Dear design office,

We are fitting out a parcel depot where men lift 10 kg cartons from low pallets, about 200 times a shift, and walk in between. The customer wants a soft, unpowered lifting suit, a wearable exoskeleton for the back and legs. We need 20 a year.

It should reward a good squat and discourage stooping. In a half squat, with the knees at 100 degrees, it should give at least 12 N m at the hips. In the deepest squat it should not exceed 20 N m, and the wrists must get down to 350 mm above the floor. With straight legs, the wearer must be held back firmly before his wrists are down to 500 mm. Ordinary walking should stay free.

Reckon with 230 N along the back in a daily stoop, and 600 N when someone leans his weight on the suit. Nothing may break or stay bent.

The reference wearer is 1,750 mm tall. In his boots his hips are at 890 mm, his knees at 487 mm and his ankles at 95 mm. His waist is 300 mm wide and 210 mm deep. The same suit should fit waists 70 mm larger round and backs 60 mm longer. Site rules forbid anything fixed to the boots, or over or under them.

The suit may weigh 850 g. It is worn indoors at 5 to 35 °C, with sweat and cardboard dust. Whatever wears out should last a year, and be changed on site by hand without a sewing machine. It must also be possible to take the load off a bent wearer in seconds, without tools.

Kind regards,
Project engineering, depot systems

---

## Telling a squat from a stoop

The suit has to be soft when the hips bend most and stiff when they bend less. A pull line down the back lies about 130 mm behind the hip's axis. In a deep squat, with the hips at 116 degrees, it has to lengthen by 130 × 2.02 = 263 mm. In a stoop with the hips at 53 degrees it needs only 130 × 0.925 = 120 mm. A plain elastic from shoulder to thigh would therefore fight the good posture and let the bad one pass.

The knee tells the two apart. I run each tendon on behind the knee, 60 mm from its axis, down to the ankle. A bent knee then gives length back: 2 × 60 × tan 50° = 143 mm at 100 degrees. A straight knee gives none.

## Two legs on one back strap

Separate tendons for left and right would pull at every step. Instead, one hip cable runs from a ring behind the left thigh, up over a 9 mm roller at the lower back, and down to the right thigh. When the legs move oppositely the cable runs over the roller. When both hips bend, it pulls the roller's ring down.

The thigh rings, the nodes, hang about 720 mm up. Two loops of 5 × 3 latex tube draw them together, so that the tendons form an A. Spread knees open the A and soften it further. I estimate that this takes off only 3 to 25 N, so the knee cables do most of the work.

## A spring with a stop beside it

Two loops of 8 × 4 latex tube join the roller's ring to an adjuster plate in the middle of the back. Their four strands have 151 mm² in all and are about 111 mm long. At an estimated half-squat stroke of 97 mm they stretch 1.87 times and pull 0.45 × 151 × (1.87 − 0.28) = 108 N, or 14 N m at the hip. At 133 mm, in a deep squat, they pull 135 N, or 18 N m.

Rubber alone can't arrest a stoop: 600 N would ask for nearly nine times its length. A drop strap of 20 mm webbing therefore lies beside the bands with 145 mm of slack, and goes taut when that is spent. Its path through three slots in the adjuster lets the stroke out by 15 mm more.

## From shoulder to sole

The back cable is one length of 25 mm webbing in a V, through the adjuster's head and up to a buckle at each shoulder blade. Each leg rises 113 mm while it runs 74 mm out, so 600 N puts 300 × 135 / 113 = 358 N in it. The buckles carry 1,200 N and the webbing 3 kN.

A 50 mm strap of heavy woven nylon on a 60 mm foam pad crosses each shoulder. With friction of 0.35 over half a turn, about a third of the pull remains in front: 120 N. A stay takes that past a chest band to the belt. It meets the belt beside the lower back's axis, so bending the back hardly changes its length.

At the other end, each knee cable takes up to 300 N to an ankle cuff, through a ladder lock for 900 N. The ankle is only 7 mm thicker at the cuff's top than at its foot, too little to rely on. A webbing stirrup passes under the foot, inside the boot, and leaves the boot itself alone.

## Keeping the legs' straps in place

The knee cable slides in a slick sleeve behind the knee, so that it rubs neither wrap nor skin. Two shock cords, 5 mm thick, cross each knee and are tied on by webbing branches from the node. They hold the node against its rise as the knee bends, and help the knee to straighten. Tunnels on the wrap and two ties a knee keep them over the kneecap.

Elastic tapes from the belt hold up nodes and wraps, and yield as the hips bend. The front ones hook on anywhere along the belt's loop face.

## Cloth, webbing and one metal plate

At 20 suits a year I avoid anything that needs its own mould or die. Panels are laser-cut flat and sewn: polyester knit 0.5 mm thick for the vest, foam laminate of 2 mm for the belt and 1.5 mm for the wraps. The laminate has loop on both faces: hook tape that is sewn on couldn't be changed by hand, so belt, wraps and cuffs close on loose strips with hooks on both faces. Webbing and tape, except the hook tape, are cut to length off the roll. That asks each such strap to lie in a straight line when unrolled, so I turn them by folds and twists and never by a curve on the flat. Loaded ends that are sewn round a bar fold back by 46 mm on 20 mm webbing and 54 mm on 25 mm.

The adjuster is laser-cut from 4 mm 7075-T6, tumbled and anodised. The bar over its head slot is 8 mm deep and spans 42 mm. With 600 N in its middle it sees 600 × 42 / 4 / (4 × 8² / 6) = 148 MPa. The bars between the drop strap's slots are 4 mm deep and span 22 mm, which gives 600 × 22 / 4 / (4 × 4² / 6) = 309 MPa on the same reckoning. The yield is about 500. The back bands' holes are rounded to 1.5 mm at both mouths on the mill, because a laser's square edge would cut the latex.

Rings, roller, buckles, locks, sliders, zip, eyelet, latex and cord are bought. The rings are stainless, for the sweat. The suit has no wires or hoses.

The rings' bent corners decide their size, because 304 yields at 210 MPa. At 600 N, corners of 4 mm on the centre line would see an estimated 267 MPa on their inside in the roller's ring, and wire of 4 mm would see 227 in the nodes' rings. The roller's ring therefore has corners of 6 mm in its 6 mm wire. Its corner takes 600 × 44 / 8 × 0.93 / (1 + 20 / 44) = 2,110 N mm, where 0.93 allows for the strap's width. With 1.62 for the bend and 11 MPa of plain tension, that gives 2,110 / 21.2 × 1.62 + 11 = 172 MPa. The nodes' wire is 5 mm thick: 300 × 42 / 8 × 0.92 / (1 + 18 / 42) = 1,010 N mm, and 1,010 / 12.3 × 1.46 + 8 = 128 MPa. The middles of the bars see less.

## Building it and changing its rubber

The vest is sewn first, then chest band, shoulders and belt, then wraps and cuffs. Rings, locks, sliders and keepers go on before any strap's end is closed. The back cable passes through the adjuster before the yoke's cloth is sewn and its eyelet set. The drop strap is tacked to the ring and threaded, and the back bands follow. Nodes, knee cables and cords come last, and then a pull test of the whole load path.

The hip band hangs on two snap links. The back bands are tubes threaded through adjuster and ring, and whipped shut on a plug. The knee cords end in knots. All three change by hand, and so do the loose hook strips.

## Check against the brief

- **20 a year:** met; no piece needs its own mould or die.
- **Help in a squat, 12 to 20 N m:** missed at the very bottom. Half and deep squat give 14 and 18 N m by estimate, to be tested, but with the fingers on the floor it would be about 22 N m, which is over the limit. The knee cords must pull less, so that the nodes rise further and the drop strap stays slack; how much less is to be worked out with the back bands, so that half squat and stoop still pass.
- **Wrists down to 350 mm in a squat:** about 280 mm by estimate; to be tested.
- **Held back before 500 mm in a stoop:** the drop strap should be taut with the wrists at about 550 mm; to be tested. Let out by its 15 mm, it would let them sink by another 415 × 15 / 130 = 48 mm, since the shoulders are then about 415 mm in front of the hips. That leaves nothing to spare, so the stop on the strap's tail must allow less.
- **Free walking:** to be tested. If only one leg comes forward, the ring still sinks by half of what that leg takes up.
- **230 N daily:** the metal and bought parts carry it. The adjuster's slot bars see 309 × 230 / 600 = 118 MPa and the roller's ring 66, where 7075-T6 and 304 bear about 160 and 240 over millions of cycles. A buckle sees 137 N of its 1,200, a calf lock 115 N of its 900. The seams are to be pull-tested at 345 N, and those of a sample suit at 1.5 × 600 = 900 N along the back.
- **600 N, nothing bent:** met on paper for the metal. The inside of the rings' bent corners reaches an estimated 172 MPa at the roller and 128 at the nodes, below the 210 at which 304 yields. The two stays then lift the belt with 240 N; whether its grip on the waist holds that is to be tested.
- **850 g:** missed; I estimate about 950 g. I see no cheap cure; will the buyer accept that and what the changes add?
- **Waist 70 mm larger:** the belt takes 80 mm, with half its hook area left. The vest's knit has to stretch with it; to be tried.
- **Back 60 mm longer:** the back cable lowers the adjuster by 75 mm. The vest's zip doesn't stretch, so its fit is to be tried.
- **Boots left alone:** met; the stirrup is inside.
- **Unloading without tools:** by opening both back buckles; to be tried under load. One alone leaves about 130 N, because the cable is sewn to the yoke. The wearer will hardly reach them himself, so a colleague has to; where none is near, the need is missed. A release that one cord at his chest opens under load must replace the buckles; it has to be chosen and tried.
- **A year's wear:** 200 lifts on 230 shifts are 46,000. I expect about 190,000 from the back bands; to be tested, along with how sweat and 35 °C age the latex. For the hip band, knee cords, elastic and hook strips I have no figure yet; they need the same test. So does the hip cable, which rubs at every step: being sewn to both nodes, it must outlast the suit or get ends that open by hand.
- **Changing worn parts by hand:** met for latex, cords and the closures' hook strips; how well loose strips hold in sweat and dust is to be tested. Missed for the elastic, which is sewn on, and for the hooks sewn under its front tapes. It must hook on at both ends. How the rear tapes then hold at the nodes, and how the front ones' lower ends clear the knee cords, has to be worked out and tested.

## Open points

- The model that follows doesn't yet have the release at the chest, the weaker knee cords, the drop strap's shorter let-out or elastic that hooks on at both ends.
- Unloading, the limits of squat and stoop, and the belt's hold at 600 N hold up its release.
- So does the elastic, and the mass until the buyer has accepted it.

design.py (build123d, millimetres) builds the pieces and their assembly, and ends with product, the parts list, where each made piece names the folder of its shop programs. Its other words: bodies: what moves as one, the first standing still; joins: how the copies of a body hold; joints: a tree, each at 0 in the pose drawn; springs: their two ends; order: each copy with the way it comes from, and how far; show: about six seconds of the product at work; stands: false if it is held, hung or bolted down; mounted: what a wall, door or bench holds; slings: cloth or cord fast to two bodies; bends: pressed aside as the other moves; yearly: how many are made in a year; spec: the ratings, loads, sizes and flows of such a product. Part 1 of 3:

FILE: design.py
"""Passive lifting exosuit with A-shaped tendons, as worn. The wearer faces -y; his left is +x.

Every cloth piece is a flat pattern that is draped along straight fold lines ("rungs"). The suit has no
links or hinges of its own: a jointed dress form stands for the wearer and gives it its axes.
"""
import cmath
import math
from functools import cache
from itertools import accumulate
from types import SimpleNamespace

from build123d import *


# ---------------------------------------------------------------- the wearer's axes
HIP_X, HIP_Z = 87, 890                       # 95 above the seat's underside, as in a man
LUMBAR_Y, LUMBAR_Z = 35, 1052                # the lower lumbar disc, 70 before the belt's back
SHOULDER, ELBOW, WRIST = Vector(193, 10, 1358), Vector(251, 0, 1105), Vector(213, -190, 1005)
SPLAY, TOE_OUT = 7, 22                       # each leg stands out sideways, and is turned out
ANKLE, KNEE, HIP = 95, 490, 896              # heights along the leg, in the leg's own frame
LUMBAR_RANGE, SHOULDER_RANGE = [0, 35], [0, 75]
FLEXION_RANGE, ABDUCTION_RANGE, ROTATION_RANGE = [-20, 125], [-SPLAY, 45], [-35, 35]
KNEE_RANGE, ANKLE_RANGE = [0, 130], [-20, 45]

# ---------------------------------------------------------------- the tendons' travel
SPINE_Y = 131                                # yoke, ring and guide hang in this plane, from the shoulder blades to the seat, clear of the belt
KNEE_ARM, KNEE_FOLD, CORD_ARM = 60, 150, 65  # the knee cable's lever, and what it gives back when the wrap's back is folded shut; the knee cords' lever
RESERVE, LET_OUT = 145, 15                   # the back bands' stroke until the drop strap is taut, and how much further that can be let out
YOKE_RANGE, RING_RANGE, RISE_RANGE, NODE_RANGE = [0, 75], [0, RESERVE + LET_OUT], [0, KNEE_FOLD], [-30, 8]
RISE_SLOPE = 7                               # degrees by which a rising node leaves the thigh

# ---------------------------------------------------------------- the springs
LATEX_G = 0.45                               # MPa, shear modulus of hip band and back bands, which are just snug when standing
CORD_L, CORD_PULL = 285, (20, 60)            # a knee cord between its knots; N as it starts to stretch, and at twice its length
HANGER_RATE, TAUT_RATE = 0.15, 40            # N/mm of a rear hanger, and of drop strap or knee cable once taut

# ---------------------------------------------------------------- sections: height, half width, front y, back y, fullness
FRONT, BACK = -90, 90                        # bearings round a section, from +x
VEST_BODY = [(1060, 150, -106, 102, 2.6), (1270, 172, -128, 118, 2.6)]
VEST_CHEST = [VEST_BODY[1], (1400, 215, -92, 106, 2.6)]
VEST_YOKE = [VEST_CHEST[1], (1478, 68, -34, 76, 2.2)]
BELT = [(965, 160, -108, 111, 2.6), VEST_BODY[0]]
SEAT = [(795, 60, -18, 36, 2.2), (799, 98, -36, 60, 2.3), (807, 124, -52, 79, 2.4), (819, 146, -68, 97, 2.5), (834, 162, -81, 111, 2.6), (852, 172, -91, 121, 2.6),
        (872, 176, -97, 126, 2.6), (894, 175, -101, 126, 2.6), (920, 171, -105, 122, 2.6)]
SOLE = [(0, 48, -202, 74, 2.8), (22, 52, -208, 79, 2.8)]
BOOT = [(22, 51, -206, 78, 2.8), (42, 51, -201, 78, 2.7), (56, 50, -184, 77, 2.6), (68, 49, -142, 74, 2.5), (88, 48, -100, 69, 2.3), (112, 48, -72, 61, 2.1), (143, 50, -64, 54, 2.2)]
# The leg is round: height, radius.
CUFF, CALF, LOWER_WRAP, UPPER_WRAP, THIGH = ([(z, r, -r, r, 2) for z, r in rows] for rows in (
    [(130, 33), (230, 37)], [(275, 44), (320, 51), (350, 54)], [(375, 56), (KNEE, 60)], [(KNEE, 60), (645, 70)],
    [(700, 76), (750, 81), (800, 84), (850, 84), (HIP, 79), (930, 64), (955, 38)]))
ARM_R = (50, 41, 27)                         # at the shoulder, the elbow and the wrist
HEAD_AT, HEAD_R, CHIN, NECK_R, NECK_Z = Vector(0, 4, 1690), 84, 176, 54, 1440
FORM_WALL, FORM_ROD, FORM_BALL = 2, 5, 8
FOOT_R, FOOT_Z = 31, 62
CARTON, CARTON_AT = (370, 300, 270), Vector(0, -285, 1068)

# ---------------------------------------------------------------- cloth and webbing
# Webbing and tape come off the roll in their width, with woven selvedges: each strap unrolls straight, and only its ends are cut.
# Belt, wraps, cuffs, chest band and hangers are drawn just snug; their closures and sliders draw them tight on the wearer.
WEB, KNIT, TAPE = 1, 0.5, 0.5                # webbing; the vest's knit; thin tape and ripstop
LAMINATE, BELT_T, PAD_T, LOOP_T = 1.5, 2, 5, 1.5
TIE_W, NARROW, MEDIUM, WIDE, SHOULDER_W, PAD_W = 10, 20, 25, 38, 50, 60
PLY = WEB + 0.1                              # from one layer of webbing to the next
LAP, MEDIUM_LAP = 46, 54                     # fold-backs: 1.5 widths lie flat and are box-stitched; the drop strap's takes three bar tacks
DROP_RISE = 27                               # the drop strap stands so far up from the ring, and carries the guide's hanger there
TAIL, BACK_TAIL, SHIN_TAIL = 100, 86, 66     # a tail's length, from its bar
BACK_STOW, HANGER_TAIL = 40, 62              # the back cable's tail folds back so far, under its keeper; a rear hanger's tail, from its slider's middle
STOP_L = 18                                  # a tail's end is turned back and tacked, so that it can't run out of its lock
GRIP = 0.3                                   # belt, wraps and cuffs press this far into the body
TRUNK_STEP, LEG_STEP = 15, 20                # degrees from one soft fold to the next, for cloth that stretches round the body
ZIP_W, ZIP_T, ZIP_GAP = 11, 2, 4
HEM_Z, CHEST_BAND_Z, BACK_PANEL_Z, SIDE_PANEL_Z = 1053, 1180, (1064, 1158), (1062, 1236)
BINDING_W, HOOK_L, HOOK_MARGIN = 12, 45, 6
ARMHOLE = {0: 1400, 53: 1400, 68: 1335, 75: 1290, 105: 1290, 112: 1335, 127: 1400, 180: 1400}
ARMPIT = {0: 1270, 68: 1270, 82: 1250, 98: 1250, 112: 1270, 180: 1270}                   # edge heights, by degrees from the front
SHOULDER_TIP = {0: 1400, 55: 1400, 90: 1413, 125: 1400, 180: 1400}
NECKLINE = {0: 1430, 20: 1446, 45: 1463, 90: 1472, 180: 1468}
COLLAR_H, COLLAR_APEX = 13, Vector(0, 15, 1590)
WRAP_TOP = {0: 606, 10: 612, 30: 636, 50: 634, 70: 606, 110: 582, 150: 568, 180: 565}
WRAP_BOTTOM = {0: 396, 50: 392, 110: 384, 180: 382}
ABOVE_KNEECAP = {0: 520, 10: 520, 30: 517, 50: 508, 70: KNEE, 180: KNEE}
BELOW_KNEECAP = {0: 454, 10: 454, 30: 457, 50: 468, 70: KNEE, 180: KNEE}
UPPER_PATCH = (533, {0: 588, 20: 582, 60: 562})
LOWER_PATCH = (400, 441)
TIE_Z = (UPPER_PATCH[0] - TIE_W / 2, LOWER_PATCH[1] + TIE_W / 2)       # standing, the cords' ties lie against the tunnels' mouths
DOT_D, DOT_PITCH, DOT_BEARINGS, DOT_COLUMNS = 4, 11, (-40, 0, 40), (-4, 4)
WRAP_LAP, CUFF_LAP, CUFF_Z = (-10, 50), (-30, 70), (134, 222)         # bearings between which the ends lap
SLEEVE_Z, SLEEVE_W, SLEEVE_H, SLEEVE_RISE = (386, 561), 23, 2.1, 5    # the knee cable's sleeve, and how far it lifts the wrap
CORD_D, CORD_BEARING, HANGER_BEARING, KNOT_D = 5, 20, 40, 10
NODE_Z, NODE_LEAN, NODE_ROLL, BRANCH_FAN, HIP_V = 722, 17, 9, 69, 9
NODE_IN = 10                                 # degrees round the thigh by which the hip band holds a node inward: the A's kink
BRANCH_START = {1: (-5, 33), -1: (-7, 14)}   # x and y of the inner and the outer branch's end in the lower node tab, one ply above the knee cable's
HANGER_FLATS = [(88, 851, 17), (103, 896, 14)]   # x and z on the seat, and slant, of a rear hanger's stop and of its slider
STAY_BEARINGS, STAY_LAP = (15, -15), 44      # where a stay meets the belt, on the lower back's axis, and crosses the chest band; its length on the belt
COVER_L, COVER_FROM, STRIP_BEARINGS, BAND_LOOP_BEARING = WIDE, 14, (75, 105), 45
KEEPER_L, SHIN_RUN_L, CORD_EYES = 15, 114, (28, 20)

# ---------------------------------------------------------------- hardware
BAR_D, BAR_DEEP = 4, 7                       # the acetal bars; those of ladder locks and buckles are deeper along the pull
LOOP_SIZE, NODE_RING, NODE_WIRE = (27, 14, 3), (42, 18, 6), 5        # centre lines: width, height, corner
PULLEY_RING, PULLEY_WIRE, ROLLER_D, ROLLER_L, ROLLER_Z = (44, 20, 6), 6, 9, 31, 1048
LINK, LINK_WIRE, BAND_D, BAND_BORE, BAND_H = (24, 14, 6), 2, 5, 3, 26
LOCK_SPAN, BUCKLE_SPAN, BUCKLE_SPLIT, THUMB_Y = 15, 62, 14, -14      # from the ladder's bar to the sewn end's bar, and to the thumb bar
SLIDER_L, SLIDER_BAR, WEAVE = 22, (3.5, 2.5), (2.2, 6.5)             # the straps rise over a slider's middle bar between these distances from it
BACK_SLIDER, BACK_KEEPER, BRANCH_SLIDER, SHIN_SLIDER = 31, 66, 18, 26   # from the buckle's bar, the branch's outer fold and the cord's eye
BUCKLE_AT, CHEST_LOCK_AT = (74, 1288), (143, 1292)                   # x and z of the ladders' bars
EYELET_Z, EYELET_D, EYELET_BORE, EYELET_FLANGE, EYELET_RIM = 1160, 11, 9, 20, 1
EYELET_HOLE, TUBE_ROUND = 11.4, 1.5          # in the adjuster: the eyelet's clearance hole, and the radius on both mouths of a back band's hole
ADJUSTER_T, ADJUSTER_W, ADJUSTER_L, ADJUSTER_DROP, ADJUSTER_SLOT, ADJUSTER_BAR = 4, 30, 62, 42, (22, 4), 4
ADJUSTER_HEAD, CABLE_SLOT, CABLE_SLOT_Y = (58, 25), (42, 4), 15      # the head's width and height, and its slot for the back cable
SLOTS_Y = [-ADJUSTER_DROP + k * (ADJUSTER_BAR + ADJUSTER_SLOT[1]) for k in (1, 0, -1)]
DOUBLER_D, DOUBLER_T = 26, 1.5
YOKE_STACK = ADJUSTER_T + 2 * (DOUBLER_T + WEB)
TUBE_D, TUBE_BORE, TUBE_X, TUBE_HOLES = 8, 4, (19.5, 14.8), (9, 12)  # a back band's latex tube; its x in the adjuster and on the ring; its holes in plate and cloth
RING_BAR_Y = ROLLER_Z + PULLEY_RING[1] - EYELET_Z                    # the ring's upper bar, from the eyelet
YOKE_W, APRON, WINDOW = 64, (-80, 50), (28, -13, -66)                # the yoke's cloth at the eyelet; the cover's lower end and width; its window's width, top and bottom
GUIDE_Y, GUIDE_W, GUIDE_H = (-68, -17), (62, 44), 5.5                # the lumbar guide's ends, from the roller
BAR_UP = BAR_D / 2 + WEB / 2 + 0.2           # a bar's centre above the strap that is looped round it
LADDER_UP = BAR_UP + PLY
CORD_UP = CORD_D / 2 + TAPE + 0.2            # a knee cord's centre above the wrap
EYE_D = CORD_D - 0.6                         # the cord is drawn thin in its eyes
EYE_UP = EYE_D / 2 + WEB / 2 + 0.2


# ================================================================ places on the body
def leg_frame(side):
    return Pos(side * HIP_X, 0, HIP_Z) * Rot(0, -side * SPLAY, 0) * Rot(0, 0, side * TOE_OUT) * Pos(0, 0, -HIP)


def in_leg(side, x, y, z):
    return (leg_frame(side) * Pos(x, y, z)).position


def between(rows, z):
    """The section at height z, on the straight line between its neighbours."""
    a, b = next((pair for pair in zip(rows, rows[1:]) if z <= pair[1][0]), rows[-2:])
    return tuple(u + (v - u) * (z - a[0]) / (b[0] - a[0]) for u, v in zip(a, b))


def grown(rows, side, front=None, back=None):
    front, back = (side if v is None else v for v in (front, back))
    return [(z, a + side, y0 - front, y1 + back, n) for z, a, y0, y1, n in rows]


def rim(row, bearing):
    """The point of a section that faces toward the bearing."""
    z, a, y0, y1, n = row
    q, b = n / (n - 1), (y1 - y0) / 2
    c, s = a * math.cos(math.radians(bearing)), b * math.sin(math.radians(bearing))
    reach = (abs(c) ** q + abs(s) ** q) ** (1 / q)
    return Vector(math.copysign(a * (abs(c) / reach) ** (q - 1), c), (y0 + y1) / 2 + math.copysign(b * (abs(s) / reach) ** (q - 1), s), z)


def skin(rows, bearing, z, lift=0.0):
    """The plane that touches the body at that bearing and height: x runs round it, y up, z outward."""
    a, b = next((pair for pair in zip(rows, rows[1:]) if z <= pair[1][0]), rows[-2:])
    p, q = rim(a, bearing), rim(b, bearing)
    across = Vector(-math.sin(math.radians(bearing)), math.cos(math.radians(bearing)), 0)
    return Plane(p + (q - p) * ((z - p.Z) / (q.Z - p.Z)), across, across.cross(q - p)).offset(lift)


def bisected(error, low, high):
    for _ in range(40):
        middle = (low + high) / 2
        low, high = (middle, high) if error(middle) * error(low) > 0 else (low, middle)
    return low


def behind(rows, x, z, lift):
    """The same plane on the body's back, by x."""
    return skin(rows, bisected(lambda bearing: skin(rows, bearing, z).origin.X - x, 0, BACK), z, lift)


def at(pad, x=0.0, y=0.0, h=0.0, turn=0.0, tip=0.0):
    """A plane beside another: shifted in it, turned about its normal, then tipped about its x."""
    return Plane(pad.location * Pos(x, y, h) * Rot(0, 0, turn) * Rot(tip, 0, 0))


def aimed(pad, target):
    return Plane(pad.origin, (target - pad.origin).cross(pad.z_dir), pad.z_dir)


def flipped(v):
    return Vector(-v.X, v.Y, v.Z)


def other_side(pad):
    return Plane(flipped(pad.origin), -flipped(pad.x_dir), flipped(pad.z_dir))


def on_leg(pad):
    return Plane(leg_frame(1) * pad.location)


def meet(*planes):
    a, b, c = (p.z_dir for p in planes)
    u, v, w = (p.z_dir.dot(p.origin) for p in planes)
    return (b.cross(c) * u + c.cross(a) * v + a.cross(b) * w) / a.dot(b.cross(c))


def level(edge, bearing):
    """An edge's height: a number, or a table by degrees from the front."""
    return between(sorted(edge.items()), abs((bearing - FRONT + 180) % 360 - 180))[1] if isinstance(edge, dict) else edge


# ================================================================ laying out cloth
def band(rows, bearings, low, high, lift=0.0, short=0.0):
    """Rungs of a panel that goes round the body, between two edges; its ends stop short of the first and last bearing."""
    bearings = list(bearings)
    faces = [skin(rows, b, rows[0][0], lift(b) if callable(lift) else lift) for b in bearings]
    ends = []
    for k, way in ((0, 1), (-1, -1)):
        foot, head = (skin(rows, bearings[k], r[0]).origin for r in rows)
        ends.append(Plane(foot + faces[k].x_dir * (way * short), z_dir=(head - foot).cross(faces[k].z_dir)))
    cuts = [(faces[0], ends[0], bearings[0]), *((f, g, (a + b) / 2) for f, g, a, b in zip(faces, faces[1:], bearings, bearings[1:])), (faces[-1], ends[1], bearings[-1])]
    return [tuple(meet(f, g, Plane.XY.offset(level(edge, b))) for edge in (high, low)) for f, g, b in cuts]


def steps(first, last, step):
    return [first + k * step for k in range(round((last - first) / step) + 1)]


def along(pad, *spots):
    """Stations of a strap on a plane, each (y, height) or (y, height, width)."""
    return [(at(pad, 0, s[0], s[1]).origin, pad.x_dir, *s[2:]) for s in spots]


def crease(a, b, cut):
    """The station where a strap passes from one plane to the next."""
    return [(meet(a, b, cut), a.z_dir.cross(b.z_dir).normalized())]


def span(start, end, *over, count=3):
    """Stations of a strap that runs freely from one plane to another, over those between."""
    keys = [start, *over, end]
    line = Edge.make_spline([k.origin for k in keys], [start.y_dir, end.y_dir])
    marks = [0, *(line.param_at_point(k.origin) for k in over), 1]
    normals = [(m, *k.z_dir) for m, k in zip(marks, keys)]
    return [(line @ (i / count), (line % (i / count)).cross(Vector(between(normals, i / count)[1:])).normalized()) for i in range(count + 1)]


def strap(stations, width):
    """Rungs of webbing through its stations. Where it twists between two, it folds along the diagonal that bulges outward."""
    spots, rungs = [s[0] for s in stations], []
    for k, (p, across, *own) in enumerate(stations):
        runs = [(b - a).normalized() for a, b in zip(spots[max(k - 1, 0):k + 1], spots[max(k - 1, 0) + 1:k + 2])]
        half = across * ((own[0] if own else width) / 2 * len(runs) / sum(across.cross(r).length for r in runs))
        if rungs:
            q, before = spots[k - 1], (rungs[-1][1] - rungs[-1][0]) / 2
            half = half if half.dot(before) > 0 else -half
            twist = before.cross(p - q).normalized().dot(half)
            if abs(twist) > 1e-6:
                way = 1.7 if twist > 0 else -1.7
                a, b = q - before * way, p + half * way
                rungs.append(tuple((a + b) / 2 + (b - a) * (s / way / 2) for s in (-1, 1)))
        rungs.append((p - half, p + half))
    return rungs


def straightened(stations):
    """Each station moved along its fold, to where the strap unrolls in one straight line; the ends stay, and are cut square."""
    spots, folds, flat, angles = [s[0] for s in stations], [stations[0][1]], [0j], [0.0]
    for a, b, (_, fold) in zip(spots, spots[1:], stations[1:]):
        way = (b - a).normalized()
        folds.append(fold if fold.dot(folds[-1]) > 0 else -fold)
        heading = angles[-1] + math.acos(way.dot(folds[-2]))
        flat.append(flat[-1] + cmath.rect((b - a).length, heading))
        angles.append(heading - math.acos(way.dot(folds[-1])))
    spots = [p - fold * ((z / flat[-1]).imag / (cmath.rect(1, angle) / flat[-1]).imag) for p, fold, z, angle in zip(spots, folds, flat, angles)]
    for end, beside in ((0, 1), (-1, -2)):
        way = (spots[beside] - spots[end]).normalized()
        folds[end] = (folds[end] - way * way.dot(folds[end])).normalized()
    return list(zip(spots, folds))


def taut(stations, width):
    """Webbing folds and twists, but doesn't curve on the flat: its run between two ends, with the folds of its twists."""
    for _ in range(8):
        laid_out = [((a + b) / 2, (b - a).normalized()) for a, b in strap(stations, width)]
        run = straightened(laid_out)
        stations = [new for new, old in zip(run, laid_out) if any((old[0] - p).length < 1e-6 for p, _ in stations)]
    return run


def backward(run):
    return [(p, -fold) for p, fold in run[::-1]]


def turned_over(run):
    return [(p, -fold) for p, fold in run]


def round_bar(leg, crown, width):
    """One strap from the wearer's left to his right: it comes along one face of a bar, and leaves along the other. leg(-1) and leg(1) are its two halves, both drawn on the left."""
    left, right = (taut([*leg(way), (crown.origin, crown.x_dir)], width)[:-1] for way in (-1, 1))
    return straightened([*left, *((flipped(p), flipped(fold)) for p, fold in right[::-1])])


def run_length(run):
    return sum((b[0] - a[0]).length for a, b in zip(run, run[1:]))


def leaving(run, back=0.0):
    """The plane of a run so far before its end, with y along it."""
    for (b, fold), (a, _) in zip(run[::-1], run[-2::-1]):
        way = (b - a).normalized()
        if back < (b - a).length:
            return Plane(b - way * back, way.cross(fold.cross(way)), fold.cross(way))
        back -= (b - a).length


def doubled(run, turn, length, stop=False, stow=0):
    """A run whose end goes round a bar by the turn's (y, height), and lies back on it for that length. Its surplus may be stowed in a fold on top, which then ends in the stop."""
    back, gone = [], 0
    for (c, _), (b, fold), (a, _) in zip(run[::-1], run[-2::-1], run[-3::-1]):
        gone += (c - b).length
        if gone > length:
            break
        m, n = (fold.cross(way).normalized() for way in (c - b, b - a))
        back.append((b + (m + n) * (PLY / (1 + m.dot(n))), fold))
    end = at(leaving(run, length), h=PLY, turn=180)
    tip = [*looped(3), (-STOP_L, PLY)] if stop else [(0, 0)]
    tip = [*looped(3), *((-stow - y, PLY + h) for y, h in tip)] if stow else tip
    return [*run[:-1], *along(leaving(run), *turn), *back, *along(end, *tip)]


def woven(run, back):
    """A run that rises over a slider's middle bar, so far before its end."""
    k = next(i for i in range(len(run)) if run_length(run[i:]) < back)
    near, far = WEAVE
    return [*run[:k], *along(leaving(run, back), (-far, 0), (-near, SLIDER_BAR[1]), (near, SLIDER_BAR[1]), (far, 0)), *run[k:]]


def looped(bar, deep=0):
    """The turn of a strap's end that is folded round a bar and stitched back."""
    r, behind_bar = bar / 2 + WEB / 2 + 0.2, deep - bar + 1.5 if deep else bar / 2 + 2.5
    return [(r, 0), (r, 2 * r), (-behind_bar, 2 * r), (-behind_bar - 8, PLY)]


def laddered():
    """The turn of a strap that is led round a ladder's bar; its tail comes back pinched on the loaded run."""
    r = BAR_UP + 0.15
    return [(r, 0), (r, LADDER_UP + r), (BAR_D - BAR_DEEP - r, LADDER_UP + r), (BAR_D - BAR_DEEP - r, PLY)]


def sleeve(low, high, width_low, width_high, height, gap=0.1):
    """Rungs of a flat tube round the y axis, from y = low to high, with its seam in the middle of its back."""
    edge = lambda s, z: (Vector(s * width_high / 2, high, z), Vector(s * width_low / 2, low, z))
    seam = lambda s: (Vector(s * gap, high, 0), Vector(s * gap, low, 0))
    return [seam(-1), edge(-1, 0), edge(-1, height), edge(1, height), edge(1, 0), seam(1)]


def pattern(rungs, thickness, ease=12.0):
    """Rounds each rung into a fold as soft as its neighbours allow, and follows the cloth's two edges through the folds."""
    normals = [(b - a + d - c).cross(c + d - a - b).normalized() for (a, b), (c, d) in zip(rungs, rungs[1:])]
    row = lambda k, n: (*rungs[k], n)
    folds, runs = [], [[row(0, normals[0])]]
    for k in range(1, len(rungs) - 1):
        (left, right), before, after = rungs[k], normals[k - 1], normals[k]
        axis = (right - left).normalized()
        angle = math.atan2(before.cross(after).dot(axis), before.dot(after))
        if abs(angle) < 1e-6:
            folds.append(SimpleNamespace(angle=0.0, setback=0.0, radius=0.0))
            runs[-1].append(row(k, before))
            runs.append([row(k, after)])
            continue
        edges = [[rungs[k + way][s] - rungs[k][s] for s in (0, 1)] for way in (-1, 1)]
        room = min((axis.cross(e).length - 1.1 * thickness) / 2 for pair in edges for e in pair)
        setback = min(room, ease, 400 * math.tan(abs(angle) / 2))
        radius = setback / math.tan(abs(angle) / 2)
        folds.append(SimpleNamespace(angle=angle, setback=setback, radius=radius))
        inward = math.copysign(radius, angle)
        centre = left - before.cross(axis) * setback + before * inward
        drift = [[axis.dot(e) * setback / axis.cross(e).length for e in pair] for pair in edges]
        bend = []
        for f in (0, 0.25, 0.5, 0.75, 1):
            normal = before * math.cos(f * angle) + axis.cross(before) * math.sin(f * angle)
            bend.append((*(centre - normal * inward + axis * (s * (right - left).length + drift[0][s] * (1 - f) ** 2 + drift[1][s] * f * f) for s in (0, 1)), normal))
        runs[-1].append(bend[0])
        runs += [bend, [bend[-1]]]
    runs[-1].append(row(-1, normals[-1]))
    return SimpleNamespace(rungs=rungs, thickness=thickness, normals=normals, folds=folds, runs=runs)


def selvedged(runs, width):
    """A strap's flats and folds, with each row slid along itself so that both edges run straight through the rounded folds too."""
    rows = [runs[0][0], *(row for run in runs for row in run[1:])]
    line = straightened([((left + right) / 2, (right - left).normalized()) for left, right, _ in rows])
    ways = [(b[0] - a[0]).normalized() for a, b in zip(line, line[1:])]
    halves = [fold * (width / 2 / fold.cross(way).length) for (_, fold), way in zip(line, [ways[0], *ways])]
    rows = [(p - half, p + half, row[2]) for (p, _), half, row in zip(line, halves, rows)]
    starts = list(accumulate((len(run) - 1 for run in runs), initial=0))
    return [rows[a:b + 1] for a, b in zip(starts, starts[1:])]


def draped(cut, thickness):
    """The solid of a pattern: flats and rolled folds of one thickness."""
    corners = lambda left, right, n: [left - n * (thickness / 2), right - n * (thickness / 2), right + n * (thickness / 2), left + n * (thickness / 2)]
    faces = [Face(Wire.make_polygon(corners(*row))) for row in (cut.runs[0][0], cut.runs[-1][-1])]
    for run in cut.runs:
        rails = list(zip(*(corners(*row) for row in run)))
        if len(run) == 2:
            faces += [Face(Wire.make_polygon([*a, *b[::-1]])) for a, b in zip(rails, rails[1:] + rails[:1])]
        else:
            rails = [Edge.make_spline(list(r), parameters=list(range(len(r)))) for r in rails]
            faces += [Face.make_surface_from_curves(a, b) for a, b in zip(rails, rails[1:] + rails[:1])]
    return Solid(Shell(faces))


def cloth(rungs, thickness, ease=12.0, dots=(), mirrored=False, width=None):
    """A cloth piece as worn, with dots cut out where planes say. It keeps its pattern for the cutter."""
    if mirrored:
        rungs = [tuple(flipped(p) for p in rung[::-1]) for rung in rungs]
    cut = pattern(rungs, thickness, ease)
    cut.dots, cut.runs = list(dots), selvedged(cut.runs, width) if width else cut.runs
    with BuildPart() as piece:
        add(draped(cut, thickness))
        if dots:
            with Locations(*(d.location for d in dots)):
                Cylinder(DOT_D / 2, 3 * thickness, mode=Mode.SUBTRACT)
    part = piece.part
    part.pattern = cut
    return part


def webbing(stations, width, ease=4.0, mirrored=False, thickness=WEB):
    """A straight length of webbing or tape, as worn."""
    return cloth(strap(straightened(stations), width), thickness, ease, mirrored=mirrored, width=width)


# ================================================================ where things lie
PELVIS = [*SEAT, *(between(grown(BELT, GRIP), z) for z in (960, LUMBAR_Z - 1))]
LEG = [(ANKLE + 6, 16, -16, 16, 2), *CUFF, *CALF, *LOWER_WRAP, UPPER_WRAP[1], *THIGH]
UPPER_IN, LOWER_IN = (grown(rows, -GRIP) for rows in (UPPER_WRAP, LOWER_WRAP))
CUFF_IN = grown(CUFF, 2.6, -GRIP, -GRIP)     # the stirrup lies under its sides
BAND_IN = [(CHEST_BAND_Z + way * MEDIUM / 2, *between(VEST_BODY, CHEST_BAND_Z + MEDIUM / 2)[1:]) for way in (-1, 1)]
ON_BAND, ON_BELT, ON_SLEEVE = KNIT / 2 + TAPE + WEB / 2, BELT_T + WEB / 2, LAMINATE + WEB / 2
ON_PAD = KNIT / 2 + PAD_T + WEB / 2
FLAP_UP = LAMINATE + PLY                     # a wrap's or cuff's flap lies on its other end, with the hook tape between

# The shoulder strap's planes from the shoulder blade to the chest, and its x at each crease.
SHOULDER_WAY = [(VEST_CHEST, 75), (VEST_YOKE, 60), (VEST_YOKE, 0), (VEST_YOKE, -45), (VEST_CHEST, -60)]
SHOULDER_X = [140, 144, 140, 128]


def shoulder_planes(lift):
    return [skin(rows, bearing, rows[0][0], lift) for rows, bearing in SHOULDER_WAY]


def over_shoulder(lift):
    planes = shoulder_planes(lift)
    return [s for a, b, x in zip(planes, planes[1:], SHOULDER_X) for s in crease(a, b, Plane.YZ.offset(x))]


def spot(plane, x, z):
    return Plane(meet(plane, Plane.YZ.offset(x), Plane.XY.offset(z)), plane.x_dir, plane.z_dir)


YOKE = Plane((0, SPINE_Y, EYELET_Z), (-1, 0, 0), (0, 1, 0))                                             # the middle of the adjuster
ROLLER = at(YOKE, 0, ROLLER_Z - EYELET_Z)
PULLEY = at(ROLLER, 0, PULLEY_RING[1] / 2)
BELT_TAB = at(at(skin(BELT, 60, BELT[0][0], ON_BELT), 4, turn=15), 0, -9)
BELT_LOOP = at(at(BELT_TAB, h=BAR_UP, tip=-14), 0, -LOOP_SIZE[1] / 2)
CHEST_FRONT = at(skin(BAND_IN, FRONT, CHEST_BAND_Z, KNIT / 2 + ZIP_T + 2.2), turn=-90)                  # y runs to the wearer's left
CHEST_BUCKLE = at(CHEST_FRONT, 0, -28)

# In the left leg's frame: the node's planes, with y away from its ring. The node hangs level on the splayed leg.
NODE_UP = NODE_WIRE / 2 + WEB / 2 + 0.2
NODE = skin(LEG, BACK + NODE_IN, NODE_Z, 3)                                                             # under the ring's lower bar
FAN = at(NODE, turn=180)
LOWER_TAB = at(FAN, turn=NODE_ROLL)
NODE_MIDDLE = at(LOWER_TAB, 0, -NODE_RING[1] / 2, NODE_UP, turn=180)
UPPER_TAB = at(NODE_MIDDLE, 0, NODE_RING[1] / 2, tip=NODE_LEAN).offset(-NODE_UP)
CALF_LOCK = at(skin(CUFF_IN, BACK, CUFF_Z[1], ON_SLEEVE), 0, 9, BAR_UP, tip=6.5)


def cuff_tab(bearing):
    """Its bar lies just above the cuff's edge."""
    return at(skin(CUFF_IN, bearing, CUFF_Z[1], ON_SLEEVE), 0, 9)


def in_upper_tab(side):
    """Where a strap ends in the upper tab, y outward."""
    return at(UPPER_TAB, side * 10.6, 20, PLY, turn=-side * 11)


def branch_end(side):
    """The bar of the knee cord's upper eye, y toward the knee. side: 1 for the inner branch, -1 for the outer."""
    return at(skin(LEG, BACK + side * 94, 636, 5.5), turn=180 + side * BRANCH_FAN)


def shin_run(side):
    """y runs up from the loop's upper bar."""
    foot = at(cuff_tab(FRONT + side * CORD_BEARING), 0, LOOP_SIZE[1], BAR_UP)
    head = skin(LEG, FRONT + side * CORD_BEARING, 350, 7).origin
    way = (head - foot.origin).normalized()
    return Plane(foot.origin, way.cross(foot.z_dir), way.cross(foot.z_dir).cross(way)).offset(-BAR_UP)


def on_cord(side, z):
    """On a knee cord's line over the wrap."""
    return skin(UPPER_IN if z > KNEE else LOWER_IN, FRONT + side * CORD_BEARING, z, LAMINATE + CORD_UP)


def link_place(side):
    """The hip band's link hangs level in the inner end of the node ring."""
    bar = on_leg(at(NODE_MIDDLE, NODE_RING[0] / 2)).origin
    return Pos(side * (bar.X - LINK[0] / 2 + (LINK_WIRE + NODE_WIRE) / 2 + 0.1), bar.Y, bar.Z)


# ================================================================ the straps' runs
@cache
def back_cable_run():
    """From the left buckle's ladder down through the adjuster's head, and up to the right one's."""
    fold, corner = CABLE_SLOT_Y + 0.3, 1.7
    ladder = aimed(spot(shoulder_planes(ON_PAD + PLY)[0], *BUCKLE_AT), at(YOKE, 0, fold).origin)

    def leg(way):
        h = -way * (ADJUSTER_T / 2 + DOUBLER_T - WEB / 2 - 0.1)
        slant = aimed(at(YOKE, -17, fold + 25, h), at(YOKE, 0, fold, h).origin)
        return [*along(ladder, (0, 0), (BACK_TAIL + 2, 0)), *along(slant, (0, 0)), *along(YOKE, (fold + corner, h), (fold, h + way * corner))]
    return round_bar(leg, at(YOKE, 0, fold), MEDIUM)


def buckles(y=0.0):
    """Left and right, at the plug's ladder; y points up to the shoulder."""
    return [at(leaving(run), 0, y) for run in (backward(back_cable_run()), turned_over(back_cable_run()))]


@cache
def stay_run():
    """From the belt's left side up over the chest band, and round the ribs to the ladder lock."""
    foot = skin(BELT, STAY_BEARINGS[0], BELT[1][0] - BINDING_W - 12, ON_BELT)
    ribs = skin(BAND_IN, STAY_BEARINGS[1], CHEST_BAND_Z, ON_BAND + WEB)
    lock = spot(shoulder_planes(ON_PAD + PLY)[-1], *CHEST_LOCK_AT)
    waist, chest = skin(VEST_BODY, 0, 1105, 5), skin(VEST_BODY, -37, 1238, 7)
    foot, ribs, lock = aimed(foot, waist.origin), aimed(ribs, ribs.origin + chest.origin - waist.origin), at(aimed(lock, chest.origin), turn=180)
    off_belt, off_band = at(foot, tip=9), at(ribs, 0, 17, tip=9)
    return taut([*along(foot, (-STAY_LAP, 0), (0, 0)), *span(at(off_belt, 0, 36), at(ribs, 0, -24), waist, count=2), *along(off_band, (0, 0)),
                 *span(at(off_band, 0, 34), at(lock, 0, -24), count=1), *along(lock, (0, 0))], MEDIUM)


def chest_lock():
    return leaving(stay_run())


@cache
def hip_cable_run():
    """From the left node over the seat, through the guide, round the roller and down to the right node."""
    tab, r = on_leg(in_upper_tab(1)), ROLLER_D / 2 + WEB / 2 + 0.1
    seat = [behind(PELVIS, x, z, lift) for x, z, lift in ((42, 826, 8), (36, 858, 5))]
    place = lambda y, h: at(ROLLER, (y - 2 * r) * math.tan(math.radians(HIP_V)), y, h)

    def leg(way):
        rising = [(GUIDE_Y[1] + 1, way * PLY / 2), (-3, way * r), (r, way * r)]
        off_seat = at(place(-160, way * PLY / 2), turn=-HIP_V)
        return [*along(tab, (0, 0)), *span(at(tab, 0, 36), off_seat, *seat, count=3), *((place(*s).origin, ROLLER.x_dir) for s in rising)]
    return round_bar(leg, at(ROLLER, 0, r), NARROW)


@cache
def rear_hanger_run():
    """From the left node up to the belt's loop, with a flat for its tail's stop and one for its slider."""
    tab, top = on_leg(in_upper_tab(-1)), at(BELT_LOOP, 0, -LOOP_SIZE[1] / 2, tip=-5).offset(-BAR_UP)
    low, high = (at(behind(PELVIS, x, z, 7), turn=slant) for x, z, slant in HANGER_FLATS)
    return taut([*along(tab, (0, 0), (36, 0)), *span(at(tab, 0, 36), at(low, 0, -14), count=3)[1:], *along(low, (16, 0)), *along(high, (-17, 0), (17, 0)), *along(top, (-22, 0), (0, 0))], NARROW)


def hanger_slider():
    """From the belt's loop to the middle of the rear hanger's upper flat."""
    run = rear_hanger_run()
    k = min(range(1, len(run)), key=lambda i: abs((run[i - 1][0] + run[i][0]).Z / 2 - HANGER_FLATS[1][1]))
    return (run_length(run[k - 1:]) + run_length(run[k:])) / 2


@cache
def front_hanger_run(inner):
    """From a bearing on the belt down to the left knee wrap."""
    if inner:
        on_belt, on_wrap, slants = -45, -HANGER_BEARING, (8, 16)
        over = [skin(PELVIS, -52, 900, 5), on_leg(skin(LEG, FRONT + 2, 790, 6)), on_leg(skin(LEG, FRONT - 20, 700, 6))]
    else:
        on_belt, on_wrap, slants = -15, HANGER_BEARING, (0, 4)
        over = [skin(PELVIS, -12, 905, 4.5), on_leg(skin(LEG, FRONT + 48, 770, 5))]
    top = at(skin(BELT, on_belt, BELT[0][0] + HOOK_L + 2, ON_BELT + WEB), turn=180 - slants[0])
    foot = on_leg(at(skin(UPPER_IN, FRONT + on_wrap, 618, ON_SLEEVE), turn=180 - slants[1]))
    return taut([*along(top, (0, 0)), *span(at(top, 0, HOOK_L + 6), at(foot, 0, -22), *over, count=7), *along(foot, (12, 0))], WIDE)


def hanger_hook(inner):
    return at(leaving(backward(front_hanger_run(inner)), HOOK_L / 2), h=-1.5 * WEB)


@cache
def branch_run(side):
    """From the lower node tab round the left thigh to the knee cord's eye."""
    start, end = at(FAN, *BRANCH_START[side], 2 * PLY, turn=side * BRANCH_FAN), branch_end(side)
    middle = skin(LEG, BACK + NODE_IN + side * 54, 670, 5)
    creases = [s for a, b, line in ((start, middle, start), (middle, end, end)) for s in crease(a, b, Plane(line.origin, z_dir=line.x_dir))]
    return taut([*along(start, (0, 0)), *creases, *along(end, (0, 0))], NARROW)


def on_branch(side, back):
    """On a branch's middle flat, so far from its outer fold; negative: from its inner fold."""
    return leaving(branch_run(side)[:3], back % run_length(branch_run(side)[1:3]))


def cable_sleeve():
    """The plane of the knee cable behind the left knee."""
    low, high = (skin(LEG, BACK + NODE_IN / 2, z, (SLEEVE_H + TAPE) / 2) for z in SLEEVE_Z)
    return Plane(high.origin, -high.x_dir, high.x_dir.cross(high.origin - low.origin))


@cache
def knee_cable_run():
    """From the lower node tab down through the sleeve to the calf's ladder lock."""
    start, lock = at(FAN, 0, 26, PLY, turn=-2), at(CALF_LOCK, 0, LOCK_SPAN, -BAR_UP, turn=180)
    stations = [*along(start, (0, 0), (36, 0)), *along(cable_sleeve(), (-40, 0), (SLEEVE_Z[1] - SLEEVE_Z[0] + 8, 0)), *along(lock, (-TAIL - 6, 0), (0, 0))]
    return taut(stations, NARROW)


def sleeve_place():
    """Round the knee cable, from the wrap's top downward."""
    run = knee_cable_run()
    k = max(range(1, len(run)), key=lambda i: run_length(run[i - 1:i + 1]))
    return leaving(run[:k + 1], SLEEVE_Z[1] - SLEEVE_Z[0] + 8)


def calf_ladder(y=0.0):
    """y points down, at the ladder's bar."""
    return at(leaving(knee_cable_run()), 0, y)


# ================================================================ vest
def make_vest_body():
    return cloth(band(VEST_BODY, steps(FRONT, FRONT + 360, TRUNK_STEP), HEM_Z, ARMPIT, short=ZIP_GAP / 2), KNIT, 40)


def make_vest_back():
    return cloth(band(VEST_CHEST, steps(15, 165, TRUNK_STEP), VEST_CHEST[0][0], ARMHOLE, short=ZIP_GAP / 2), KNIT, 40)


def make_left_vest_front(mirrored=False):
    return cloth(band(VEST_CHEST, steps(FRONT, -15, TRUNK_STEP), VEST_CHEST[0][0], ARMHOLE, short=ZIP_GAP / 2), KNIT, 40, mirrored=mirrored)


def make_right_vest_front():
    return make_left_vest_front(mirrored=True)


def yoke_rungs():
    return band(VEST_YOKE, steps(FRONT, FRONT + 360, TRUNK_STEP), SHOULDER_TIP, NECKLINE, short=ZIP_GAP / 2)


def make_vest_yoke():
    return cloth(yoke_rungs(), KNIT, 40)


def make_collar():
    """A low stand collar on the yoke's neckline."""
    return cloth([(p + (COLLAR_APEX - p).normalized() * COLLAR_H, p) for p, _ in yoke_rungs()], KNIT)


def make_zip():
    """Size 5 open-ended coil zip, with its slider at the neck. Of its tapes, 30 wide over both, only the stitched margin is drawn"""
    lift = KNIT / 2 + ZIP_T / 2
    planes = [skin(rows, FRONT, z, lift) for rows, z in ((VEST_BODY, BELT[1][0] + 2), (VEST_CHEST, 1300), (VEST_YOKE, NECKLINE[0]))]
    stations = [*along(planes[0], (0, 0)), *crease(*planes[:2], Plane.YZ), *crease(*planes[1:], Plane.YZ), *along(planes[2], (0, 0))]
    with BuildPart() as zip_:
        add(draped(pattern(strap(stations, ZIP_W), ZIP_T, 3), ZIP_T))
        with BuildSketch(at(planes[2], 0, -9)):
            RectangleRounded(ZIP_W - 2, 14, 3)
        extrude(amount=4)
        with BuildSketch(at(planes[2], 0, -19, 3)):
            RectangleRounded(7, 24, 2)
            with Locations((0, -6)):
                Circle(2, mode=Mode.SUBTRACT)
        extrude(amount=1.5)
    return zip_.part


def make_left_side_panel(mirrored=False):
    """Ripstop under the arm: it keeps stay and chest band from chafing the knit."""
    return cloth(band(VEST_BODY, steps(-45, 60, TRUNK_STEP), *SIDE_PANEL_Z, KNIT / 2 + TAPE / 2, short=-8), TAPE, 40, mirrored=mirrored)


def make_right_side_panel():
    return make_left_side_panel(mirrored=True)


def make_chest_band():
    """A closed hoop on the ribs, which keeps both stays in their place."""
    bearings = steps(FRONT + TRUNK_STEP, FRONT + 360 - TRUNK_STEP, TRUNK_STEP)
    planes = [CHEST_FRONT, *(skin(BAND_IN, b, CHEST_BAND_Z, ON_BAND + (3 if b in (bearings[0], bearings[-1]) else 0)) for b in bearings), CHEST_FRONT]
    creases = [s for a, b in zip(planes, planes[1:]) for s in crease(a, b, Plane.XY.offset(CHEST_BAND_Z))]
    run = straightened([*along(CHEST_BUCKLE, (BUCKLE_SPAN, 0)), *creases, *along(CHEST_BUCKLE, (0, 0))])
    sewn = backward(doubled(backward(run), looped(BAR_D, BAR_DEEP), MEDIUM_LAP))
    return webbing(doubled(sewn, laddered(), TAIL, stop=True), MEDIUM, 9)


def make_back_strip():
    """Loop tape on the chest band's back, where the yoke rubs."""
    return cloth(band(BAND_IN, steps(*STRIP_BEARINGS, TRUNK_STEP), *(row[0] for row in BAND_IN), ON_BAND + WEB, short=-4), WEB, 9)


def band_loop_place():
    return skin(BAND_IN, BAND_LOOP_BEARING, CHEST_BAND_Z, ON_BAND + (WEB + TAPE) / 2)


def make_band_loop():
    """Bar-tacked on the side panel, over the chest band, whose face lies under z = 0."""
    low, high = (Plane(band_loop_place().location.inverse() * skin(VEST_BODY, BAND_LOOP_BEARING, CHEST_BAND_Z + way * (MEDIUM / 2 + 4), KNIT / 2 + 1.5 * TAPE).location) for way in (-1, 1))
    spots = [*along(low, (-8, 0), (0, 0)), *along(Plane.XY, (-MEDIUM / 2 - 1, 0), (MEDIUM / 2 + 1, 0)), *along(high, (0, 0), (8, 0))]
    return webbing([(Vector(0, p.Y, p.Z), Vector(1, 0, 0)) for p, _ in spots], TIE_W, thickness=TAPE)


def make_back_panel():
    """Loop fabric under the yoke and the adjuster."""
    return cloth(band(VEST_BODY, steps(BACK - TRUNK_STEP, BACK + TRUNK_STEP, TRUNK_STEP), *BACK_PANEL_Z, KNIT / 2 + LOOP_T / 2, short=-18), LOOP_T, 40)


# ================================================================ shoulders and back cable
def shoulder_line(lift, past):
    """Stations over the left shoulder, from the buckle's socket to so far above the ladder lock's bar."""
    drop = lift - ON_PAD - PLY
    return [*along(buckles()[0], (BUCKLE_SPAN + 8, drop)), *over_shoulder(lift), *along(chest_lock(), (LOCK_SPAN + MEDIUM_LAP - 8, drop), (past, drop))]


def make_left_shoulder_pad(mirrored=False):
    return cloth(strap(shoulder_line(ON_PAD - PAD_T / 2 - WEB / 2, -12), PAD_W), PAD_T, 10, mirrored=mirrored)


def make_right_shoulder_pad():
    return make_left_shoulder_pad(mirrored=True)


def make_left_shoulder_strap(mirrored=False):
    """Contoured like a rucksack's, from heavy woven nylon; a webbing tab at each end holds buckle and ladder lock."""
    return cloth(strap(shoulder_line(ON_PAD, LOCK_SPAN + 8), SHOULDER_W), WEB, 10, mirrored=mirrored)


def make_right_shoulder_strap():
    return make_left_shoulder_strap(mirrored=True)


def sewn_tab(width, lap):
    """Short loop with a bar through its fold, over the origin."""
    return webbing(along(Plane.XY, (-lap, 0), *looped(BAR_D, BAR_DEEP), (-lap, PLY)), width)


def make_shoulder_tab():
    return sewn_tab(MEDIUM, MEDIUM_LAP)


def make_strap_cover():
    """Tape across a shoulder strap's end, over its tab's stitches; the tab's lower ply lies at z = 0."""
    half = [(SHOULDER_W / 2, (TAPE - WEB) / 2), (MEDIUM / 2 + 5, (TAPE - WEB) / 2), (MEDIUM / 2 + 1, PLY + (WEB + TAPE) / 2)]
    line = half + [(-x, h) for x, h in half[::-1]]
    return webbing([(Vector(x, -COVER_FROM - COVER_L / 2, h), Vector(0, 1, 0)) for x, h in line], COVER_L, thickness=TAPE)


def make_left_shoulder_stay(mirrored=False):
    """From the ladder lock under the arm to the belt, as on a rucksack, and box-stitched on chest band and belt. It holds the shoulder strap down against the back cable.
    It meets the belt on the lower back's axis, so that bending neither slackens nor strains it."""
    return webbing(doubled(stay_run(), laddered(), TAIL, stop=True), MEDIUM, mirrored=mirrored)


def make_right_shoulder_stay():
    return make_left_shoulder_stay(mirrored=True)


def make_back_cable():
    """One strap in a V, through the adjuster's head. Each tail can be let out by 70, which lowers the yoke by 75 for a longer back; until then it lies folded under its keeper."""
    left = doubled(woven(backward(back_cable_run()), BACK_SLIDER), laddered(), BACK_TAIL, stop=True, stow=BACK_STOW)
    return webbing(doubled(woven(left[::-1], BACK_SLIDER), laddered(), BACK_TAIL, stop=True, stow=BACK_STOW), MEDIUM, 3)


def yoke_plate(low, width, window=None):
    with BuildPart() as plate:
        with BuildSketch() as outline:
            Polygon((-width / 2, low), (width / 2, low), (YOKE_W / 2, 0), (42, 26), (16, 40), (0, 34), (-16, 40), (-42, 26), (-YOKE_W / 2, 0), align=None)
            fillet(outline.vertices(), 3)
            Circle(EYELET_D / 2, mode=Mode.SUBTRACT)
            with Locations((TUBE_X[0], 0), (-TUBE_X[0], 0)):
                Circle(TUBE_HOLES[1] / 2, mode=Mode.SUBTRACT)
            if window:
                across, top, bottom = window
                with Locations((0, (top + bottom) / 2)):
                    RectangleRounded(across, top - bottom, 3, mode=Mode.SUBTRACT)
        extrude(amount=WEB)
    return plate.part


def make_yoke_backing():
    """Keeps the adjuster's head off the spine."""
    return yoke_plate(-26, 44)


def make_yoke_doubler():
    """Fills the yoke under the eyelet on each side of the adjuster, level with the back cable"""
    with BuildPart() as doubler:
        with BuildSketch():
            Circle(DOUBLER_D / 2)
            Circle(EYELET_D / 2, mode=Mode.SUBTRACT)
        extrude(amount=DOUBLER_T)
    return doubler.part


def make_yoke_cover():
    """It tapers down to the ring as an apron, behind which the drop strap's reserve gathers. The adjuster shows in its window."""
    return yoke_plate(*APRON, WINDOW)

def make_adjuster():
    """One plate from the back cable to back bands and drop strap. Its three slots set the bands' stroke, and so where a stoop is arrested:
    the loaded run pinches the tail on the lowest one's edge. The bands work over rounded mouths. Head"""
    with BuildPart() as plate:
        with BuildSketch():
            with BuildLine():
                half, head, top = ADJUSTER_W / 2, ADJUSTER_HEAD[0] / 2, ADJUSTER_HEAD[1]
                FilletPolyline((0, top), (head, top), (head, -7), (half, -15), (half, 6 - ADJUSTER_L), (8, -ADJUSTER_L), (0, -ADJUSTER_L), radius=5)
                mirror(about=Plane.YZ)
            make_face()
        extrude(amount=ADJUSTER_T)
        with BuildSketch(Plane.XY.offset(ADJUSTER_T)):
            with Locations(*((0, y) for y in SLOTS_Y)):
                RectangleRounded(*ADJUSTER_SLOT, 1.5)
            with Locations((0, CABLE_SLOT_Y)):
                RectangleRounded(*CABLE_SLOT, 1.5)
        extrude(amount=-ADJUSTER_T, mode=Mode.SUBTRACT)
        Hole(EYELET_HOLE / 2)
        with Locations((TUBE_X[0], 0), (-TUBE_X[0], 0)):
            Hole(TUBE_HOLES[0] / 2)
        fillet(plate.edges(Select.LAST).filter_by(GeomType.CIRCLE), TUBE_ROUND)
    return plate.part


def make_eyelet():
    """Hollow rivet, as set. It holds the yoke's cloth on the adjuster, and bears none of the tendons' pull."""
    with BuildPart() as eyelet:
        with BuildSketch(Plane.XZ) as section:
            r, barrel, flange, top = EYELET_BORE / 2, EYELET_D / 2, EYELET_FLANGE / 2, YOKE_STACK
            Polygon((r, -EYELET_RIM), (barrel + 3, -EYELET_RIM), (barrel + 3, 0), (barrel, 0), (barrel, top), (flange, top), (flange, top + 2), (r, top + 2), align=None)
            fillet(section.vertices().group_by(Axis.Y)[-1], 1.5)
        revolve(axis=Axis.Z)
    return eyelet.part


def make_drop_strap():
    """The back bands' stop. From the pulley ring up through all three slots, and back through the lowest between the loaded run and the plate.
    Standing, its reserve lies in a loose Z behind the yoke, and its tail hangs out of the cover's window."""
    r, fold, face = PULLEY_WIRE / 2 + WEB / 2 + 0.2, 4.4, ADJUSTER_T / 2 + WEB / 2 + 0.3
    (high, middle, low), aside, tip = SLOTS_Y, ADJUSTER_SLOT[1] / 2 - WEB, -ADJUSTER_L - WEB
    lower, (first, second, third) = low - 6, (-face - PLY - k * fold for k in range(3))
    upper = lower + RESERVE / 2 - fold
    reserve = [(RING_BAR_Y + DROP_RISE - 1, -r), (lower - 2, third), (upper, third), (upper, second), (lower, second), (lower, first)]
    loaded = [(low + aside, first), (low + aside, face), (middle - aside, face), (middle - aside, -face), (high - aside, -face)]
    outer = YOKE_STACK / 2 + WEB / 2 + 0.1
    tail = [(high - aside, face + PLY), (low - aside, face + PLY), (low - aside, -face), (tip, -face), (tip, outer)]
    stop = [(low - LET_OUT - STOP_L - 3 - y, outer + h) for y, h in (*looped(3), (-STOP_L, PLY))]
    run = along(YOKE, (RING_BAR_Y, -r), *reserve, *loaded, *tail, *stop)
    return webbing(backward(doubled(backward(run), looped(PULLEY_WIRE), LAP)), NARROW, 1.6)


def back_band_ends(side):
    """Where a back band lies in the adjuster's hole, and under the ring's upper bar."""
    return (at(YOKE, side * TUBE_X[0], (TUBE_D - TUBE_HOLES[0]) / 2 + 0.1).origin, at(YOKE, side * TUBE_X[1], RING_BAR_Y - (PULLEY_WIRE + TUBE_D) / 2 - 0.1).origin)


def back_band_size():
    top, foot = back_band_ends(1)
    return (top - foot).length, YOKE_STACK + TUBE_D + 0.2, 6


def back_band_place(side):
    top, foot = back_band_ends(side)
    return Plane((top + foot) / 2, top - foot, (top - foot).cross(YOKE.z_dir)).location


def make_back_band():
    """The tendons' spring
    Latex tube, threaded through adjuster and ring, and whipped shut on a barbed plug. Bore and plug are not drawn"""
    return rounded_ring(back_band_size(), TUBE_D)


# ================================================================ belt and hip cable
def make_waist_belt():
    """Worn over the vest's hem. Its flap laps over the loop face at the front"""
    first = FRONT - TRUNK_STEP
    lift = lambda bearing: BELT_T / 2 + (BELT_T + PLY) * min(max((bearing - first - 330) / 30, 0), 1)
    return cloth(band(BELT, steps(first, first + 390, TRUNK_STEP), BELT[0][0], BELT[1][0], lift), BELT_T, 13)


def make_belt_closure():
    """Loose strip under the belt's flap, with hooks on both faces: its 130 cm2 bear 1000 N, and half of that on a waist 80 larger"""
    return cloth(band(BELT, steps(FRONT - TRUNK_STEP, FRONT + TRUNK_STEP, TRUNK_STEP), BELT[0][0] + HOOK_MARGIN, BELT[1][0] - HOOK_MARGIN, BELT_T + PLY / 2), WEB, 13)


def make_belt_binding():
    return cloth(band(BELT, steps(-45, 225, TRUNK_STEP), BELT[1][0] - BINDING_W, BELT[1][0], BELT_T + TAPE / 2), TAPE, 13)


def make_lumbar_guide():
    """Tapered tunnel in which both legs of the hip cable slide. It hangs under the ring, and travels with it over belt and seat."""
    return cloth(sleeve(*GUIDE_Y, *GUIDE_W, GUIDE_H), WEB)


def make_guide_hanger():
    """Sewn to the drop strap's loop and to the guide, which so hangs from the ring alone"""
    roller = ROLLER_Z - EYELET_Z
    ring, clear, guide = (-h - WEB / 2 for h in (PULLEY_WIRE / 2 + WEB + 0.2, ROLLER_D / 2 + WEB + 0.6, GUIDE_H / 2 + WEB / 2))
    line = [(RING_BAR_Y + DROP_RISE - 4, ring), (RING_BAR_Y, ring), (roller + 8, clear), (roller - 5, clear), (roller + GUIDE_Y[1] - 2, guide), (roller + GUIDE_Y[1] - 32, guide)]
    return webbing(along(YOKE, *line), NARROW)


def make_hip_cable():
    """One seamless strap from node to node: it runs over the roller when the legs move oppositely."""
    return webbing(hip_cable_run(), NARROW, 8)


def make_strap_tab():
    """Sewn on the belt or a cuff."""
    return sewn_tab(NARROW, LAP)


def make_left_rear_hanger(mirrored=False):
    """Elastic tape, doubled through the belt's loop and set by a slider: it keeps the node up and out on the seat, and yields when the hip bends. Its tail ends in a stop."""
    return webbing(doubled(woven(rear_hanger_run(), hanger_slider()), looped(BAR_D), hanger_slider() + HANGER_TAIL, stop=True), NARROW, 3, mirrored)


def make_right_rear_hanger():
    return make_left_rear_hanger(mirrored=True)


def make_hanger_hook():
    """Under a front hanger's top end. It takes hold anywhere on the belt: 45 higher stretches the tape by a tenth"""
    with BuildPart() as hook:
        with BuildSketch():
            RectangleRounded(WIDE, HOOK_L, 3)
        extrude(amount=WEB)
    return hook.part


def make_left_inner_hanger(mirrored=False):
    return webbing(front_hanger_run(True), WIDE, 12, mirrored)


def make_right_inner_hanger():
    return make_left_inner_hanger(mirrored=True)


def make_left_outer_hanger(mirrored=False):
    return webbing(front_hanger_run(False), WIDE, 12, mirrored)


def make_right_outer_hanger():
    return make_left_outer_hanger(mirrored=True)


# ================================================================ legs
def node_tab(outline, plies=1):
    """Folded round the node ring, with the straps' ends stitched between its two layers, so many plies deep. outline: (y, width)."""
    neck = NODE_RING[0] - 2 * NODE_RING[2]
    under = [(y, 0, w) for y, w in outline[::-1]]
    over = [(y, (plies + 1) * PLY, w) for y, w in outline]
    fold = [(3, 0, neck), (-NODE_UP, 0, neck), (-NODE_UP, 2 * NODE_UP, neck), (3, 2 * NODE_UP, neck)]
    return cloth(strap(along(Plane.XY, *under, *fold, *over)[::-1], neck), WEB, 3)


def make_upper_node_tab():
    return node_tab([(10, 37), (52, 62)])


def make_lower_node_tab():
    return node_tab([(7, 40), (30, 78), (54, 62), (60, 36)], plies=2)


def knee_branch(side, mirrored):
    """From the node round the thigh, through the knee cord's eye and back through a slider; the tail ends under a keeper."""
    run = branch_run(side)
    return webbing(doubled(woven(run, run_length(run[2:]) + BRANCH_SLIDER), looped(EYE_D), run_length(run[1:]) - 7), NARROW, 4.5, mirrored)


def make_left_inner_branch():
    return knee_branch(1, False)


def make_right_inner_branch():
    return knee_branch(1, True)


def make_left_outer_branch():
    return knee_branch(-1, False)


def make_right_outer_branch():
    return knee_branch(-1, True)


def make_left_knee_cable(mirrored=False):
    """One seamless strap from the node, through the sleeve behind the knee, to the ladder lock on the cuff."""
    return webbing(doubled(knee_cable_run(), laddered(), TAIL, stop=True), NARROW, mirrored=mirrored)


def make_right_knee_cable():
    return make_left_knee_cable(mirrored=True)


def make_cable_sleeve():
    """Slick tunnel, sewn in the wrap's back across its seam: the knee cable rubs neither wrap nor wearer"""
    rungs = sleeve(0, SLEEVE_Z[1] - SLEEVE_Z[0], SLEEVE_W, SLEEVE_W, SLEEVE_H)
    return cloth([tuple(p - Vector(0, 0, SLEEVE_H / 2) for p in rung) for rung in rungs], TAPE)


def wrap_panel(rows, low, high):
    """The wrap is two foam-laminate panels, seamed round the knee and open at the kneecap. Each has a flap at the side, which is drawn 20 further to grip."""
    first, last = WRAP_LAP
    rise = [(first, FLAP_UP), (last, FLAP_UP), (BACK - LEG_STEP, SLEEVE_RISE), (BACK + LEG_STEP, SLEEVE_RISE), (BACK + 4 * LEG_STEP, 0), (last + 360, 0)]
    return cloth(band(rows, steps(first, last + 360, LEG_STEP), low, high, lambda b: LAMINATE / 2 + between(rise, b)[1]), LAMINATE, 40)


def make_upper_knee_wrap():
    return wrap_panel(UPPER_IN, ABOVE_KNEECAP, WRAP_TOP)


def make_lower_knee_wrap():
    return wrap_panel(LOWER_IN, WRAP_BOTTOM, BELOW_KNEECAP)


def closure(rows, lap, low, high):
    """Loose strip under a flap, with hooks on both faces; it bears 8 N a cm2 on a loop face."""
    return cloth(band(rows, steps(*lap, LEG_STEP), low + HOOK_MARGIN, high - HOOK_MARGIN, LAMINATE + PLY / 2), WEB, 40)


def make_upper_wrap_closure():
    return closure(UPPER_IN, WRAP_LAP, KNEE, level(WRAP_TOP, WRAP_LAP[1]))


def make_lower_wrap_closure():
    return closure(LOWER_IN, WRAP_LAP, level(WRAP_BOTTOM, WRAP_LAP[0]), KNEE)


def knee_patch(wrap, edges, rows):
    """Soft and perforated. It is stitched down on both sides of each knee cord, and so forms their two tunnels."""
    lift, crown = LAMINATE + WEB / 2, CORD_UP + CORD_D / 2 + 0.3
    bearings = steps(FRONT - 60, FRONT + 60, LEG_STEP)
    rungs = band(wrap, bearings, *edges, lift)
    for bearing in (FRONT + CORD_BEARING, FRONT - CORD_BEARING):
        face, k = skin(wrap, bearing, KNEE, lift), bearings.index(bearing) + 1
        tunnel = [at(face, x, 0, h) for x, h in ((-5.2, 0), (-2.7, crown), (2.7, crown), (5.2, 0))]
        rungs[k:k] = [tuple(meet(p, Plane(p.origin, z_dir=p.x_dir), Plane.XY.offset(level(edge, bearing))) for edge in edges[::-1]) for p in tunnel]
    dots = [at(skin(wrap, FRONT + b, edges[0] + 8 + k * DOT_PITCH, lift), x) for b in DOT_BEARINGS for x in DOT_COLUMNS for k in range(rows if b == 0 else 3)]
    return cloth(rungs, WEB, 3, dots)


def make_upper_knee_patch():
    return knee_patch(UPPER_IN, UPPER_PATCH, 4)


def make_lower_knee_patch():
    return knee_patch(LOWER_IN, LOWER_PATCH, 3)


def cord_tie_place(z):
    """Midway between a knee's two cords."""
    a, b = (on_cord(side, z) for side in (1, -1))
    return Plane((a.origin + b.origin) / 2, (1, 0, 0), Vector(1, 0, 0).cross(a.y_dir))
